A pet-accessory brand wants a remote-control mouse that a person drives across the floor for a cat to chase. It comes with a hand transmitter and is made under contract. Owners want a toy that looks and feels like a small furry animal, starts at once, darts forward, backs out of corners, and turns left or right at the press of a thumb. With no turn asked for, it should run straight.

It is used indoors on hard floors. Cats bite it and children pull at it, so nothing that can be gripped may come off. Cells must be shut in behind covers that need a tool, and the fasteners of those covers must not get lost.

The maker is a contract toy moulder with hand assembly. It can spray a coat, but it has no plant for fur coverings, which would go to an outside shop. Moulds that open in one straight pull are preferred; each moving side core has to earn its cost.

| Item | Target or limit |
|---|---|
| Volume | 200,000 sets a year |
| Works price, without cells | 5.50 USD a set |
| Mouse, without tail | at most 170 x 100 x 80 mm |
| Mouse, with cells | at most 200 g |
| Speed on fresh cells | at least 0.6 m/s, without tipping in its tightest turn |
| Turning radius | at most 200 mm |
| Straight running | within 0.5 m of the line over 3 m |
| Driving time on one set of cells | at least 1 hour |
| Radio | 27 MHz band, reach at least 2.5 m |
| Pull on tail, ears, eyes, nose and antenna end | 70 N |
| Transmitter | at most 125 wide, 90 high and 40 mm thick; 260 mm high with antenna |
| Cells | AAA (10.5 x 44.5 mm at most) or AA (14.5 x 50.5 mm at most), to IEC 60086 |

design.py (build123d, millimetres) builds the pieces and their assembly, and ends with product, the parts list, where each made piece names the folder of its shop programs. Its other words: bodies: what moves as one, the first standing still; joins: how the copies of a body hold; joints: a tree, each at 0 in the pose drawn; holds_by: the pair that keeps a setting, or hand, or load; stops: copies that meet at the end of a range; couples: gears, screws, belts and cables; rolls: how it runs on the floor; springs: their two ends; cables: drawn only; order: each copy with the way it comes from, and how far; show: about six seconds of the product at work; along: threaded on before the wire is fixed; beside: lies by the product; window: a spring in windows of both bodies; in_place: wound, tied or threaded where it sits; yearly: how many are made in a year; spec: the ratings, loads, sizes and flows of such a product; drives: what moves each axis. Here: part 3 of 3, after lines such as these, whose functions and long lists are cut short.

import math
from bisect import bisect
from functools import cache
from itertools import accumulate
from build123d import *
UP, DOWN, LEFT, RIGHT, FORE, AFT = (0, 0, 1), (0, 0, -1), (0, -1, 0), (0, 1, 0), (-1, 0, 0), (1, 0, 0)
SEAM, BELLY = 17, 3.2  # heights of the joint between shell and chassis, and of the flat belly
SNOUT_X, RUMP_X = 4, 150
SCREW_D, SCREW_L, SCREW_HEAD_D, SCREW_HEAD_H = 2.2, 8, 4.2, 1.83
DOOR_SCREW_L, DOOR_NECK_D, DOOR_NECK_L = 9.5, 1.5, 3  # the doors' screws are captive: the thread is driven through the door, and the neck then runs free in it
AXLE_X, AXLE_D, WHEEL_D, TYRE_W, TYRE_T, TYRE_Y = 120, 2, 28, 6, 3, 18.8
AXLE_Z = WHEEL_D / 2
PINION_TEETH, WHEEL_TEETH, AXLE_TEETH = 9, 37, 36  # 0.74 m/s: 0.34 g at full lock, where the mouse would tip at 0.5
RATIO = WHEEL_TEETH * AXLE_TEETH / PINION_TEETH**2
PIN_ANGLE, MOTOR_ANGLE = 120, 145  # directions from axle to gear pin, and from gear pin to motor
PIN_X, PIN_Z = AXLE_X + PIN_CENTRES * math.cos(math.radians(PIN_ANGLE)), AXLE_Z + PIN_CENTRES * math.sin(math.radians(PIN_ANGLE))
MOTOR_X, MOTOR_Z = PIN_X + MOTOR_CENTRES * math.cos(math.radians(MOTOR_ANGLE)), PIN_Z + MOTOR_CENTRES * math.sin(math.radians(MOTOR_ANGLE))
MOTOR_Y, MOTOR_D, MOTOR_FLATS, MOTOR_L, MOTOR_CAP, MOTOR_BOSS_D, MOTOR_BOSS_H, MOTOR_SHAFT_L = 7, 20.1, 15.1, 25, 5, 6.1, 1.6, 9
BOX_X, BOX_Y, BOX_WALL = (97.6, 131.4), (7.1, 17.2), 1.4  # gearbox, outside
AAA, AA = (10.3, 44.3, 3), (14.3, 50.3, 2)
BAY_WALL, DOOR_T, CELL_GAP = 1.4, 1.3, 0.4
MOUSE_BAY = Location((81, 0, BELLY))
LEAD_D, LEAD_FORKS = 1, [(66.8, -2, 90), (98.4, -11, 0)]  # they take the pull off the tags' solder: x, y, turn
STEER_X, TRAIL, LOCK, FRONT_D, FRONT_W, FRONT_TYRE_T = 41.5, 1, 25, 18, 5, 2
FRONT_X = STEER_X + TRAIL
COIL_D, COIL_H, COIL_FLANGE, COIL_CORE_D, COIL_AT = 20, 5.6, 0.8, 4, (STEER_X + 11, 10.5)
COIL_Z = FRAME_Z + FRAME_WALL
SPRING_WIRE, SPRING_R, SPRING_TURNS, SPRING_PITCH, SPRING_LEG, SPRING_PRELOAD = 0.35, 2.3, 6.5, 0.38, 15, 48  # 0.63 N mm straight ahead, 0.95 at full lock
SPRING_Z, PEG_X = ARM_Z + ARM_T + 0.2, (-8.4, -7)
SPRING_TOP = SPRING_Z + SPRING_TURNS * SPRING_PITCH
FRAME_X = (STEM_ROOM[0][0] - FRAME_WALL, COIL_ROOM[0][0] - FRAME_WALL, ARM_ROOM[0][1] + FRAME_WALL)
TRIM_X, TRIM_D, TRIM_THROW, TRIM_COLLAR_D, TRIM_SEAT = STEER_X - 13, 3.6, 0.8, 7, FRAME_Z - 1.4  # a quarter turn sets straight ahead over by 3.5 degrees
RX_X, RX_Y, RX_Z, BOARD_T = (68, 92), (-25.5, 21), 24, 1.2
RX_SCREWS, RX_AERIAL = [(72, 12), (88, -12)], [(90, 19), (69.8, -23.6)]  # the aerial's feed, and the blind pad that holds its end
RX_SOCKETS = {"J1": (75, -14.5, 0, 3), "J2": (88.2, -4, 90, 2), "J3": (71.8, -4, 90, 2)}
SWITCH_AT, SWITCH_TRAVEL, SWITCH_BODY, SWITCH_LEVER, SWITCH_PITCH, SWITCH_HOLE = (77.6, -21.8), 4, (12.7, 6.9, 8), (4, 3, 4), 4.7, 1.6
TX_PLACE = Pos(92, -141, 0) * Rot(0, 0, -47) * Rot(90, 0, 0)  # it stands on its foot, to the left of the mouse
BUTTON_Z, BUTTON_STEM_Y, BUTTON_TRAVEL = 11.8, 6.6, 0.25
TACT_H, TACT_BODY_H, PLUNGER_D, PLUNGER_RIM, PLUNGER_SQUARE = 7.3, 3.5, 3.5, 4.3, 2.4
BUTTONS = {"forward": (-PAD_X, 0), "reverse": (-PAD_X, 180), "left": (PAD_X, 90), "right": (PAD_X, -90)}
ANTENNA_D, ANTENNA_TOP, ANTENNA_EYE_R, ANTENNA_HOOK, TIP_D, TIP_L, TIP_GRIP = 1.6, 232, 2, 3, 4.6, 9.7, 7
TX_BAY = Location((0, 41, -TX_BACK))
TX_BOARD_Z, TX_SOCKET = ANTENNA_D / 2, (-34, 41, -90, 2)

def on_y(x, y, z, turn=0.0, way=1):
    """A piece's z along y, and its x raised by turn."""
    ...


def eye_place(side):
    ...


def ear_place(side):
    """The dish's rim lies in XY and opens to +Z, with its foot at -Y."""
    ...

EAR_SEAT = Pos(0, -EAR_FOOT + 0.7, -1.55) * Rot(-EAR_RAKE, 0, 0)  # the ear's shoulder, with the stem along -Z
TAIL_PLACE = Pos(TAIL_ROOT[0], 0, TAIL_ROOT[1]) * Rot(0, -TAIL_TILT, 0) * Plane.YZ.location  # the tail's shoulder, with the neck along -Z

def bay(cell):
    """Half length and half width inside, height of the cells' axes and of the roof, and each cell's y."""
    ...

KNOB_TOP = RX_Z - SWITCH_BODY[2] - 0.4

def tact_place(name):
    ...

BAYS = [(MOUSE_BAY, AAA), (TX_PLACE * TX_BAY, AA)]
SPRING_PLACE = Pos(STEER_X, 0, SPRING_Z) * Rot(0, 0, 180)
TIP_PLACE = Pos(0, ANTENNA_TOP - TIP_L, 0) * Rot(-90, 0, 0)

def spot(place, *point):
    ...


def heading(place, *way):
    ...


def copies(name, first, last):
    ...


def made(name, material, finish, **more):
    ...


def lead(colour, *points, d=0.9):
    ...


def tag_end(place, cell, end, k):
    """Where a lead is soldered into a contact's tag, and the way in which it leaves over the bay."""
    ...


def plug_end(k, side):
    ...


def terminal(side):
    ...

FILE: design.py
def fork(k, way):
    return (*LEAD_FORKS[k][:2], SEAM + 1.4), way


def coil_lead(side, end):
    """From the coil on one side, through the frame's rear notch, to the plug's pin. The coils' ends are swapped, so that one pulls while the other pushes."""
    pin, reach, z = side * end, COIL_D / 2 - 0.3, COIL_Z + 2.4 + 0.5 * end
    start = (COIL_AT[0] + 0.6 * reach, side * (COIL_AT[1] - 0.8 * reach), z), (0.85, -0.5 * side, 0)
    x, y = FRAME_X[2], RX_SOCKETS["J3"][1] + pin + 0.3 * side
    return lead("orange" if pin > 0 else "green", start, ((x - 2.2, 0.6 * side, z), AFT), ((x + 1.6 - 0.3 * end, y / 2 - 0.9, 27.8), (0.2, -0.6, 0.8)), ((x + 1.5, y - 2, 33.4), UP),
                ((x + 3.9, y - 1, 36.2), (0.9, 0.4, 0)), plug_end(2, pin), d=0.55)


def transmitter_lead(colour, k, side):
    """It runs the length of the bay, so that the housings part by 80 mm before the plug must come out."""
    x, y, *_ = TX_SOCKET
    bends = [((0, y - 4.4 * side, -3), FORE), ((x + 6, y - 4.4 * side, -3), FORE), ((x + 0.6, y - 11.4 * side, -7.6), DOWN), ((x + 0.5, y - 6.2 * side, -12.4), (0, side, 0))]
    return lead(colour, tag_end(TX_PLACE * TX_BAY, AA, 1, k), *((spot(TX_PLACE, *at), heading(TX_PLACE, *way)) for at, way in bends), plug_end(3, POLE[colour]))

def door_step(name, place, cell):
    """The tabs go in first, and the door swings shut about its front edge."""
    hinge = {"at": spot(place, -bay(cell)[0] - BAY_WALL, 0, 0), "axis": heading(place, 0, 1, 0), "angle": 18}
    return {"put": [name], "turn": hinge, "path": [[3.5 * v for v in heading(place, 0.95, 0, -0.31)], [20 * v for v in heading(place, 0, 0, -1)]]}


def put(names, way, travel=30):
    return {"put": [names] if isinstance(names, str) else names, "from": list(way), "travel": travel}


TX_FRONT, TX_REAR, TX_RIGHT, TX_LEFT = (heading(TX_PLACE, *way) for way in (UP, DOWN, AFT, FORE))
TX_COPIES = ["Front housing-1", "Rear housing-1", "Transmitter board-1", "Lamp-1", "Antenna-1", "Antenna tip-1", "Transmitter door-1", "Transmitter bridge contact-1", "Socket-3", "Plug-3",
             *copies("Transmitter end contact", 1, 2), *copies("AA cell", 1, 2), *copies("Transmitter spring", 1, 2), *copies("Screw", 11, 14), "Door screw-2", "Antenna screw-1", "Board screw-1",
             *(name for piece in ("Tact switch", "Tact plunger", "Button") for name in copies(piece, 1, 4))]
SPRUNG = [("Cell spring-1", "End contact-1", FORE), ("Cell spring-2", "Bridge contact-2", AFT), ("Cell spring-3", "Bridge contact-1", FORE),
          ("Transmitter spring-1", "Transmitter end contact-1", TX_LEFT), ("Transmitter spring-2", "Transmitter bridge contact-1", TX_RIGHT)]
POLE = {"red": -1, "black": 1}  # a battery plug's pins
MOTOR = "small brushed DC motor 130, 6 V, 12500 rpm"
SLIDE_SWITCH = "slide switch SPDT, 12.7 x 6.9, 4 mm travel, lever 4, 3 A"
TACT = "tactile switch 6 x 6 x 7.3, through-hole, square head, 1.6 N"
BLACK, WHITE, RED, NICKEL = "#1d1d20 plastic", "#ecebe4 plastic", "#d81f3c plastic", "nickel"
TRIM_PULL = 70  # newtons
MOTOR_TORQUE, MOTOR_PEAK, MOTOR_RPM, GEAR_EFFICIENCY = 0.0007, 0.0019, 8300, 0.85  # N m, rated and stalled on these cells; rpm on a smooth floor, which is 0.74 m/s

product = {
    "name": "Radio-controlled flocked toy mouse with transmitter",
    "yearly": 200000,
    "pieces": {
        **made("Shell", "ABS", "#48484b matt paint"),  # the coat is the flock's grey adhesive; no machine here sets the 0.5 nylon fibre into it
        **made("Chassis", "ABS", BLACK), **made("Door", "ABS", BLACK), **made("Knob", "ABS", BLACK), **made("Eye", "ABS", "#0a0a0a gloss plastic", set=True),
        **made("Ear", "TPU", BLACK, set=True), **made("Nose", "TPU", BLACK), **made("Tail", "TPU", BLACK),
        **made("End contact", "steel DC01", NICKEL, set=True), **made("Bridge contact", "steel DC01", NICKEL, set=True), **made("Cell spring", "spring steel", NICKEL),
        **made("Pinion", "acetal (POM)", WHITE), **made("Compound gear", "PA6", WHITE), **made("Axle gear", "acetal (POM)", WHITE), **made("Gearbox cover", "ABS", WHITE),
        **made("Axle", "cold-heading steel C10C", NICKEL), **made("Hub", "ABS", WHITE), **made("Tyre", "rubber NR", "black rubber"),
        **made("Left frame", "ABS", BLACK), **made("Right frame", "ABS", BLACK), **made("Carrier", "acetal (POM)", WHITE, set=True), **made("Front wheel", "acetal (POM)", BLACK),
        **made("Front tyre", "rubber NR", "black rubber"), **made("Wheel pin", "cold-heading steel C10C", NICKEL), **made("Steering trim", "acetal (POM)", BLACK),
        **made("Bobbin", "PA6", WHITE), **made("Centring spring", "phosphor bronze", "bronze", flexible=True), **made("Receiver", "FR4", "green"),
        **made("Front housing", "ABS", "#1b1e27 plastic"), **made("Rear housing", "ABS", "#1b1e27 plastic"), **made("Transmitter door", "ABS", "#1b1e27 plastic"),
        **made("Button", "ABS", RED), **made("Antenna", "steel C45", "black paint"), **made("Antenna tip", "ABS", RED), **made("Transmitter board", "FR4", "green"),
        **made("Transmitter end contact", "steel DC01", NICKEL, set=True), **made("Transmitter bridge contact", "steel DC01", NICKEL, set=True),
        **made("Transmitter spring", "spring steel", NICKEL),
        "Motor": {"bought": MOTOR, "material": "steel", "finish": "zinc steel", "grams": 16.6},
        "Motor shaft": {"bought": MOTOR, "material": "steel", "finish": "steel", "grams": 0.27},
        "Motor capacitor": {"bought": "ceramic disc capacitor 100 nF, 50 V, 5 mm", "material": "ceramic", "finish": "#c98a3a plastic", "grams": 0.15},
        "Power switch": {"bought": SLIDE_SWITCH, "material": "zinc steel", "finish": "zinc steel", "grams": 1.54},
        "Switch lever": {"bought": SLIDE_SWITCH, "material": "pom", "finish": "black plastic", "grams": 0.3},
        "Tact switch": {"bought": TACT, "material": "pa6", "finish": "black plastic", "grams": 0.25},
        "Tact plunger": {"bought": TACT, "material": "pom", "finish": "grey plastic", "grams": 0.055},
        "Coil": {"bought": "enamelled copper wire 0.15 mm, coil of 890 turns, 32 ohm, 4.5 V", "material": "copper", "finish": "copper", "grams": 5.2},  # the wire is bought; it is wound here, and its leads are taped on
        "Socket": {"bought": "JST PH board socket B2B-PH-K, 2 pins, 2 A", "material": "pa6", "finish": WHITE, "grams": 0.15},
        "Plug": {"bought": "JST PH plug PHR-2, 2 pins, 2 A", "material": "pa6", "finish": WHITE, "grams": 0.12},
        "Battery socket": {"bought": "JST PH board socket B3B-PH-K, 3 pins, 2 A", "material": "pa6", "finish": WHITE, "grams": 0.2},
        "Battery plug": {"bought": "JST PH plug PHR-3, 3 pins, 2 A", "material": "pa6", "finish": WHITE, "grams": 0.15},
        "Lamp": {"bought": "LED 3", "finish": "#8c1020 plastic"},
        "Magnet": {"bought": "MAGNET 12x6"}, "Friction ring": {"bought": "ORING 3.5x1"}, "Gear pin": {"bought": "ISO2338 2x10"}, "Screw": {"bought": "TAPPING 2.2x8"}, "Board screw": {"bought": "TAPPING 2.2x6.5"},
        "Antenna screw": {"bought": "washer-head tapping screw 2.2 x 8", "material": "steel", "finish": "zinc steel", "grams": 0.45,
                          "threads": [{"male": True, "d": SCREW_D, "pitch": -0.99, "from": [0, 0, 0], "to": [0, 0, -SCREW_L]}]},
        "Door screw": {"bought": "captive tapping screw 2.2 x 9.5 with necked shank", "material": "steel", "finish": "zinc steel", "grams": 0.38,
                       "threads": [{"male": True, "d": SCREW_D, "pitch": -0.99, "from": [0, 0, -DOOR_NECK_L], "to": [0, 0, -DOOR_SCREW_L]}]},
        "AAA cell": {"bought": "CELL AAA", "grams": 11.5}, "AA cell": {"bought": "CELL AA", "grams": 23},
    },
    "bodies": {
        "frame": ["Chassis-1"],
        "rear axle": ["Axle-1", "Axle gear-1", "Hub-1", "Hub-2", "Tyre-1", "Tyre-2"],
        "compound gear": ["Compound gear-1"],
        "rotor": ["Motor shaft-1", "Pinion-1"],
        "carrier": ["Carrier-1", "Wheel pin-1", "Magnet-1"],
        "front wheel": ["Front wheel-1", "Front tyre-1"],
        "trim": ["Steering trim-1"],
        "slider": ["Switch lever-1", "Knob-1"],
        **{name + " button": [f"Button-{k}", f"Tact plunger-{k}"] for k, name in enumerate(BUTTONS, 1)},
    },
    "joins": [
        *([trim, "Shell-1", "stake"] for trim in copies("Eye", 1, 2) + copies("Ear", 1, 2)), ["Antenna tip-1", "Antenna-1", "overmould"],
        *([plate, "Chassis-1", "stake"] for plate in copies("End contact", 1, 2) + copies("Bridge contact", 1, 2)),  # the tags are folded over, not upset
        *([plate, "Rear housing-1", "stake"] for plate in [*copies("Transmitter end contact", 1, 2), "Transmitter bridge contact-1"]),  # folded too
        *([spring, plate, "solder"] for spring, plate, _ in SPRUNG), ["Motor capacitor-1", "Motor-1", "solder"],
        ["Axle gear-1", "Axle-1", "press"], *([f"Hub-{k}", "Axle-1", "press"] for k in (1, 2)), ["Wheel pin-1", "Carrier-1", "press"],  # on knurls
        ["Pinion-1", "Motor shaft-1", "press"], ["Knob-1", "Switch lever-1", "press"], *([f"Button-{k}", f"Tact plunger-{k}", "press"] for k in range(1, 5)),  # on crush ribs
        ["Carrier-1", "Magnet-1", "stake"],
        *([f"Tyre-{k}", f"Hub-{k}", "snap"] for k in (1, 2)), ["Front tyre-1", "Front wheel-1", "snap"],  # stretched over a bead
        ["Bobbin-1", "Left frame-1", "glue"], ["Bobbin-2", "Right frame-1", "glue"], *([f"Coil-{k}", f"Bobbin-{k}", "linked"] for k in (1, 2)),
        *([part, "Receiver-1", "solder"] for part in ["Power switch-1", "Battery socket-1", *copies("Socket", 1, 2)]),
        *([part, "Transmitter board-1", "solder"] for part in ["Lamp-1", "Socket-3", *copies("Tact switch", 1, 4)]),
        ["Battery plug-1", "Battery socket-1", "press"], *([f"Plug-{k}", f"Socket-{k}", "press"] for k in range(1, 4)),  # plugged in by hand, and held by their detents and contacts
    ],
    "joints": [
        {"name": "drive", "type": "hinge", "on": "frame", "moves": "rear axle", "at": [AXLE_X, 0, AXLE_Z], "axis": LEFT},
        {"name": "compound gear", "type": "hinge", "on": "frame", "moves": "compound gear", "at": [PIN_X, sum(BOX_Y) / 2, PIN_Z], "axis": LEFT},
        {"name": "rotor", "type": "hinge", "on": "frame", "moves": "rotor", "at": [MOTOR_X, MOTOR_Y, MOTOR_Z], "axis": LEFT},
        {"name": "steer", "type": "hinge", "on": "frame", "moves": "carrier", "at": [STEER_X, 0, COIL_Z], "axis": UP, "range": [-LOCK, LOCK]},
        {"name": "front wheel", "type": "hinge", "on": "carrier", "moves": "front wheel", "at": [FRONT_X, 0, FRONT_D / 2], "axis": LEFT},
        {"name": "trim", "type": "hinge", "on": "frame", "moves": "trim", "at": [TRIM_X, 0, TRIM_SEAT], "axis": UP, "holds_by": ["Friction ring-1", "Steering trim-1"]},
        {"name": "power", "type": "slide", "on": "frame", "moves": "slider", "at": [*SWITCH_AT, KNOB_TOP], "axis": AFT, "range": [0, SWITCH_TRAVEL], "holds_by": ["Switch lever-1", "Power switch-1"]},
        *({"name": name, "type": "slide", "on": "frame", "moves": name + " button", "at": spot(TX_PLACE * tact_place(name), 0, 0, TACT_H), "axis": TX_REAR, "range": [0, BUTTON_TRAVEL]} for name in BUTTONS),
    ],
    "stops": [{"joint": "steer", "at": LOCK, "between": ["Carrier-1", "Right frame-1"]}, {"joint": "steer", "at": -LOCK, "between": ["Carrier-1", "Left frame-1"]}],
    "couples": [
        {"follows": "compound gear", "drive": "drive", "ratio": -AXLE_TEETH / PINION_TEETH, "between": ["Compound gear-1", "Axle gear-1"]},
        {"follows": "rotor", "drive": "compound gear", "ratio": -WHEEL_TEETH / PINION_TEETH, "between": ["Pinion-1", "Compound gear-1"]},
    ],
    "springs": [{"copy": "Centring spring-1", "from": ["trim", spot(SPRING_PLACE, STEER_X - TRIM_X + TRIM_THROW, -SPRING_R, SPRING_TOP - SPRING_Z)],
                 "to": ["carrier", spot(SPRING_PLACE, -PEG_X[0], SPRING_R, 0)], "window": True}],
    "rolls": {"along": FORE, "wheels": [["drive", "Tyre-1"], ["drive", "Tyre-2"], ["front wheel", "Front tyre-1"]], "driven_by": "drive"},
    "drives": [
        {"joint": "drive", "by": ["Motor-1", "Motor shaft-1"], "rated": round(MOTOR_TORQUE * RATIO * GEAR_EFFICIENCY, 4), "peak": round(MOTOR_PEAK * RATIO * GEAR_EFFICIENCY, 3), "speed": round(6 * MOTOR_RPM / RATIO)},
        # The coils give the same torque from straight ahead to full lock: 2.7 N mm on new cells (4.1 V, 114 ampere-turns each), 1.95 on tired ones (3.3 V) and 25 K warm.
        # At lock in a turn the spring takes 0.95, the trail 0.36 and the greased journals 0.28. Released at rest, the spring's 0.63 beats the tyre's scrub of 0.3.
        {"joint": "steer", "by": ["Coil-1", "Magnet-1"], "rated": 0.0019, "peak": 0.0027, "speed": 125},  # Coil-1 stands for the pair
    ],
    "beside": TX_COPIES,
    # Mouse, 4.5 V from three AAA cells, 0.2 A running and 1 A at most: the red and black leads go to the outer pins of the three-way J1, then through the guard Q2 against reversed cells, the resettable fuse F1 (1.1 A)
    #   and the power switch (3 A), which cuts everything. Both bridges shut down on a short or when hot.
    #   Motor (0.12 A running, 0.6 A stalled): bridge U3 (1.8 A), over the resettable fuse F2 (holds 0.25 A, trips at 0.5), J2 (2 A) and the yellow and blue leads.
    #   Both coils, in parallel and in opposite sense (0.28 A): bridge U4, over J3 and the orange and green leads.
    #   Decoder and detector: 3.3 V from the regulator U2, 5 mA; C17 tunes it. There are no brakes, encoders or sensors.
    # Transmitter, 3 V from two AA cells, 20 mA while a button is down: the red and black leads go to J1, the guard Q3 and the fuse F1 (0.2 A); the antenna's hook is screwed to its pad.
    "cables": [
        lead("red", tag_end(MOUSE_BAY, AAA, -1, 2), ((61.9, 10.7, 18.1), AFT), ((66.8, 6.2, 18.4), LEFT), fork(0, LEFT), ((66.8, -11.5, 19), LEFT), ((66.8, -17, 24.4), (0, -0.4, 0.9)), ((65.6, -19.4, 33), UP),
             ((68.8, -17.4, 38.2), (0.87, 0.5, 0)), plug_end(0, POLE["red"]), d=LEAD_D),
        lead("black", tag_end(MOUSE_BAY, AAA, 1, 0), fork(1, FORE), ((97.4, -11, 18.4), FORE), ((93.1, -11.6, 22.8), UP), ((93.1, -13.6, 31.6), (0, -0.25, 1)), ((87, -15.5, 38), FORE), ((81.8, -15, 37.8), FORE),
             plug_end(0, POLE["black"]), d=LEAD_D),
        lead("yellow", terminal(1), ((98, -20.6, 38), FORE), ((90.5, -14.5, 39.4), (-0.4, 0.9, 0)), ((88.9, -9.2, 37.8), (0, 0.9, -0.3)), plug_end(1, -1)),
        lead("blue", terminal(-1), ((99.5, -20.4, 24.2), FORE), ((94.8, -19, 30), UP), ((93.6, -13, 38.5), (-0.2, 0.9, 0.3)), ((90.2, -6.4, 38.6), (-0.3, 0.9, -0.2)), plug_end(1, 1)),
        *(coil_lead(side, end) for side in (1, -1) for end in (1, -1)),
        # The aerial is solid wire, and stands on the board alone, so that the shell lifts off freely.
        lead("white", ((*RX_AERIAL[0], RX_Z + BOARD_T), UP), ((90, 20, 42), UP), ((98, 13, 57), (0.7, -0.5, 0.5)), ((116, 5, 60), (1, -0.4, -0.1)), ((123, -6, 56.5), LEFT),
             ((109, -16, 56), FORE), ((84, -18, 50.5), (-1, -0.1, -0.35)), ((70.4, -22.6, 35), DOWN), ((*RX_AERIAL[1], RX_Z + BOARD_T), DOWN)),
        transmitter_lead("red", 1, -1), transmitter_lead("black", 0, 1),
    ],
    "order": [
        {"group": "shell", "steps": [{"put": ["Shell-1"]}, *(put(f"Eye-{k}", heading(eye_place(side), *UP), 10) for k, side in ((1, -1), (2, 1))),
                                     *(put(f"Ear-{k}", heading(ear_place(side) * EAR_SEAT, *UP), 10) for k, side in ((1, -1), (2, 1))), put("Tail-1", heading(TAIL_PLACE, *LEFT), 20)]},
        *({"group": plate, "steps": [{"put": [plate]}, put(spring, way, 5)]} for spring, plate, way in SPRUNG),
        *({"group": f"wheel {k}", "steps": [{"put": [f"Hub-{k}"]}, put(f"Tyre-{k}", way, 10)]} for k, way in ((1, LEFT), (2, RIGHT))),
        {"group": "axle", "steps": [{"put": ["Axle-1"]}, put("Axle gear-1", LEFT, 42), put("@wheel 1", LEFT, 10), put("@wheel 2", RIGHT, 10)]},
        {"group": "compound", "steps": [{"put": ["Gear pin-1"]}, put("Compound gear-1", RIGHT, 12)]},
        {"group": "motor", "steps": [{"put": ["Motor-1", "Motor shaft-1"]}, put("Pinion-1", RIGHT, 10), put("Motor capacitor-1", LEFT, 10)]},
        {"group": "train", "steps": [{"put": ["@compound"]}, put("@motor", heading(on_y(0, 0, 0, MOTOR_ANGLE), *AFT), 10)]},  # they are greased and meshed before they are laid in
        *({"group": f"coil {k}", "steps": [{"put": [f"Bobbin-{k}"]}, {"put": [f"Coil-{k}"], "in_place": "wound"}]} for k in (1, 2)),
        {"group": "front wheel", "steps": [{"put": ["Front wheel-1"]}, put("Front tyre-1", LEFT, 10)]},
        {"group": "carrier", "steps": [{"put": ["Carrier-1"]}, put("Magnet-1", DOWN, 5), put("@front wheel", DOWN, 15), put("Wheel pin-1", LEFT, 12), put("Centring spring-1", UP, 10)]},
        {"group": "right half", "steps": [{"put": ["Right frame-1"]}, put("@coil 2", LEFT, 20)]},
        {"group": "steering", "steps": [{"put": ["Left frame-1"]}, put("@coil 1", RIGHT, 20), put("@carrier", RIGHT, 15), put("@right half", RIGHT, 15), put("Screw-3", LEFT, 15)]},
        {"group": "receiver", "steps": [{"put": ["Receiver-1"]}, put(["Battery socket-1", *copies("Socket", 1, 2)], UP, 10), put(["Power switch-1", "Switch lever-1"], DOWN, 10)]},
        {"group": "transmitter board", "steps": [{"put": ["Transmitter board-1"]}, *(put([f"Tact switch-{k}", f"Tact plunger-{k}"], TX_FRONT, 10) for k in range(1, 5)),
                                                 put("Lamp-1", TX_FRONT, 10), put("Socket-3", TX_REAR, 10), *(put(key, TX_FRONT, 10) for key in copies("Button", 1, 4))]},
        {"group": "antenna", "steps": [{"put": ["Antenna-1"]}, put("Antenna tip-1", UP, 12)]},  # the tip is moulded on
        {"group": "rear housing", "steps": [{"put": ["Rear housing-1"]}, put("Transmitter end contact-2", TX_REAR), put("@Transmitter end contact-1", TX_REAR), put("@Transmitter bridge contact-1", TX_REAR)]},
        {"group": "transmitter", "steps": [
            {"put": ["Front housing-1"]}, put("@transmitter board", TX_REAR), put("@antenna", TX_REAR), put(["Antenna screw-1", "Board screw-1"], TX_REAR), put("Plug-3", TX_REAR),
            put("@rear housing", TX_REAR), put(copies("Screw", 11, 14), TX_REAR), put("AA cell-1", TX_REAR), put("AA cell-2", TX_REAR), door_step("Transmitter door-1", *BAYS[1]), put("Door screw-2", TX_REAR)]},
        {"put": ["Chassis-1"]},
        put("End contact-2", DOWN), put("@End contact-1", DOWN), put("@Bridge contact-1", DOWN), put("@Bridge contact-2", DOWN),
        put("@axle", UP, 45), put("@train", UP), put("Gearbox cover-1", UP), put(copies("Screw", 1, 2), UP),
        put("Friction ring-1", UP), put("Steering trim-1", UP), put("@steering", UP, 40), put(copies("Screw", 4, 5), UP),
        put("Knob-1", UP), put("@receiver", UP), put(copies("Screw", 6, 7), UP), put(["Battery plug-1", *copies("Plug", 1, 2)], UP),
        put("Nose-1", UP), {"put": ["@shell"], "from": UP, "travel": 40}, put(copies("Screw", 8, 10), DOWN, 40),
        *(put(cell, DOWN) for cell in copies("AAA cell", 1, 3)), door_step("Door-1", *BAYS[0]), put("Door screw-1", DOWN),
        put("@transmitter", UP),
    ],
    "show": [
        {"move": {"power": SWITCH_TRAVEL}, "seconds": 0.3}, {"move": {"forward": BUTTON_TRAVEL}, "seconds": 0.2}, {"move": {"drive": 540}, "seconds": 1.2},
        {"move": {"left": BUTTON_TRAVEL, "steer": LOCK}, "seconds": 0.3}, {"move": {"drive": 900}, "seconds": 1},
        {"move": {"left": 0, "right": BUTTON_TRAVEL, "steer": -LOCK}, "seconds": 0.4}, {"move": {"drive": 1260}, "seconds": 1},
        {"move": {"right": 0, "steer": 0, "forward": 0, "reverse": BUTTON_TRAVEL}, "seconds": 0.3}, {"move": {"drive": 0}, "seconds": 1.4},
        {"move": {"reverse": 0, "power": 0}, "seconds": 0.3},
    ],
    "spec": {
        "grams": 150, "volts": 4.5,
        "loads": [{"on": "Tail-1", "newtons": TRIM_PULL, "way": AFT, "at": spot(TAIL_PLACE, 0, 0, 3)}, {"on": "Nose-1", "newtons": TRIM_PULL, "way": FORE, "at": [SNOUT_X - 2, 0, SEAM]},
                  {"on": "Antenna tip-1", "newtons": TRIM_PULL, "way": UP, "at": spot(TX_PLACE * TIP_PLACE, 0, 0, TIP_GRIP + 1)},
                  *({"on": name, "newtons": TRIM_PULL, "way": heading(place, *UP), "at": spot(place, 0, 0, 0.5)} for name, place in (("Eye-1", eye_place(-1)), ("Ear-1", ear_place(-1) * EAR_SEAT)))],
    },
}
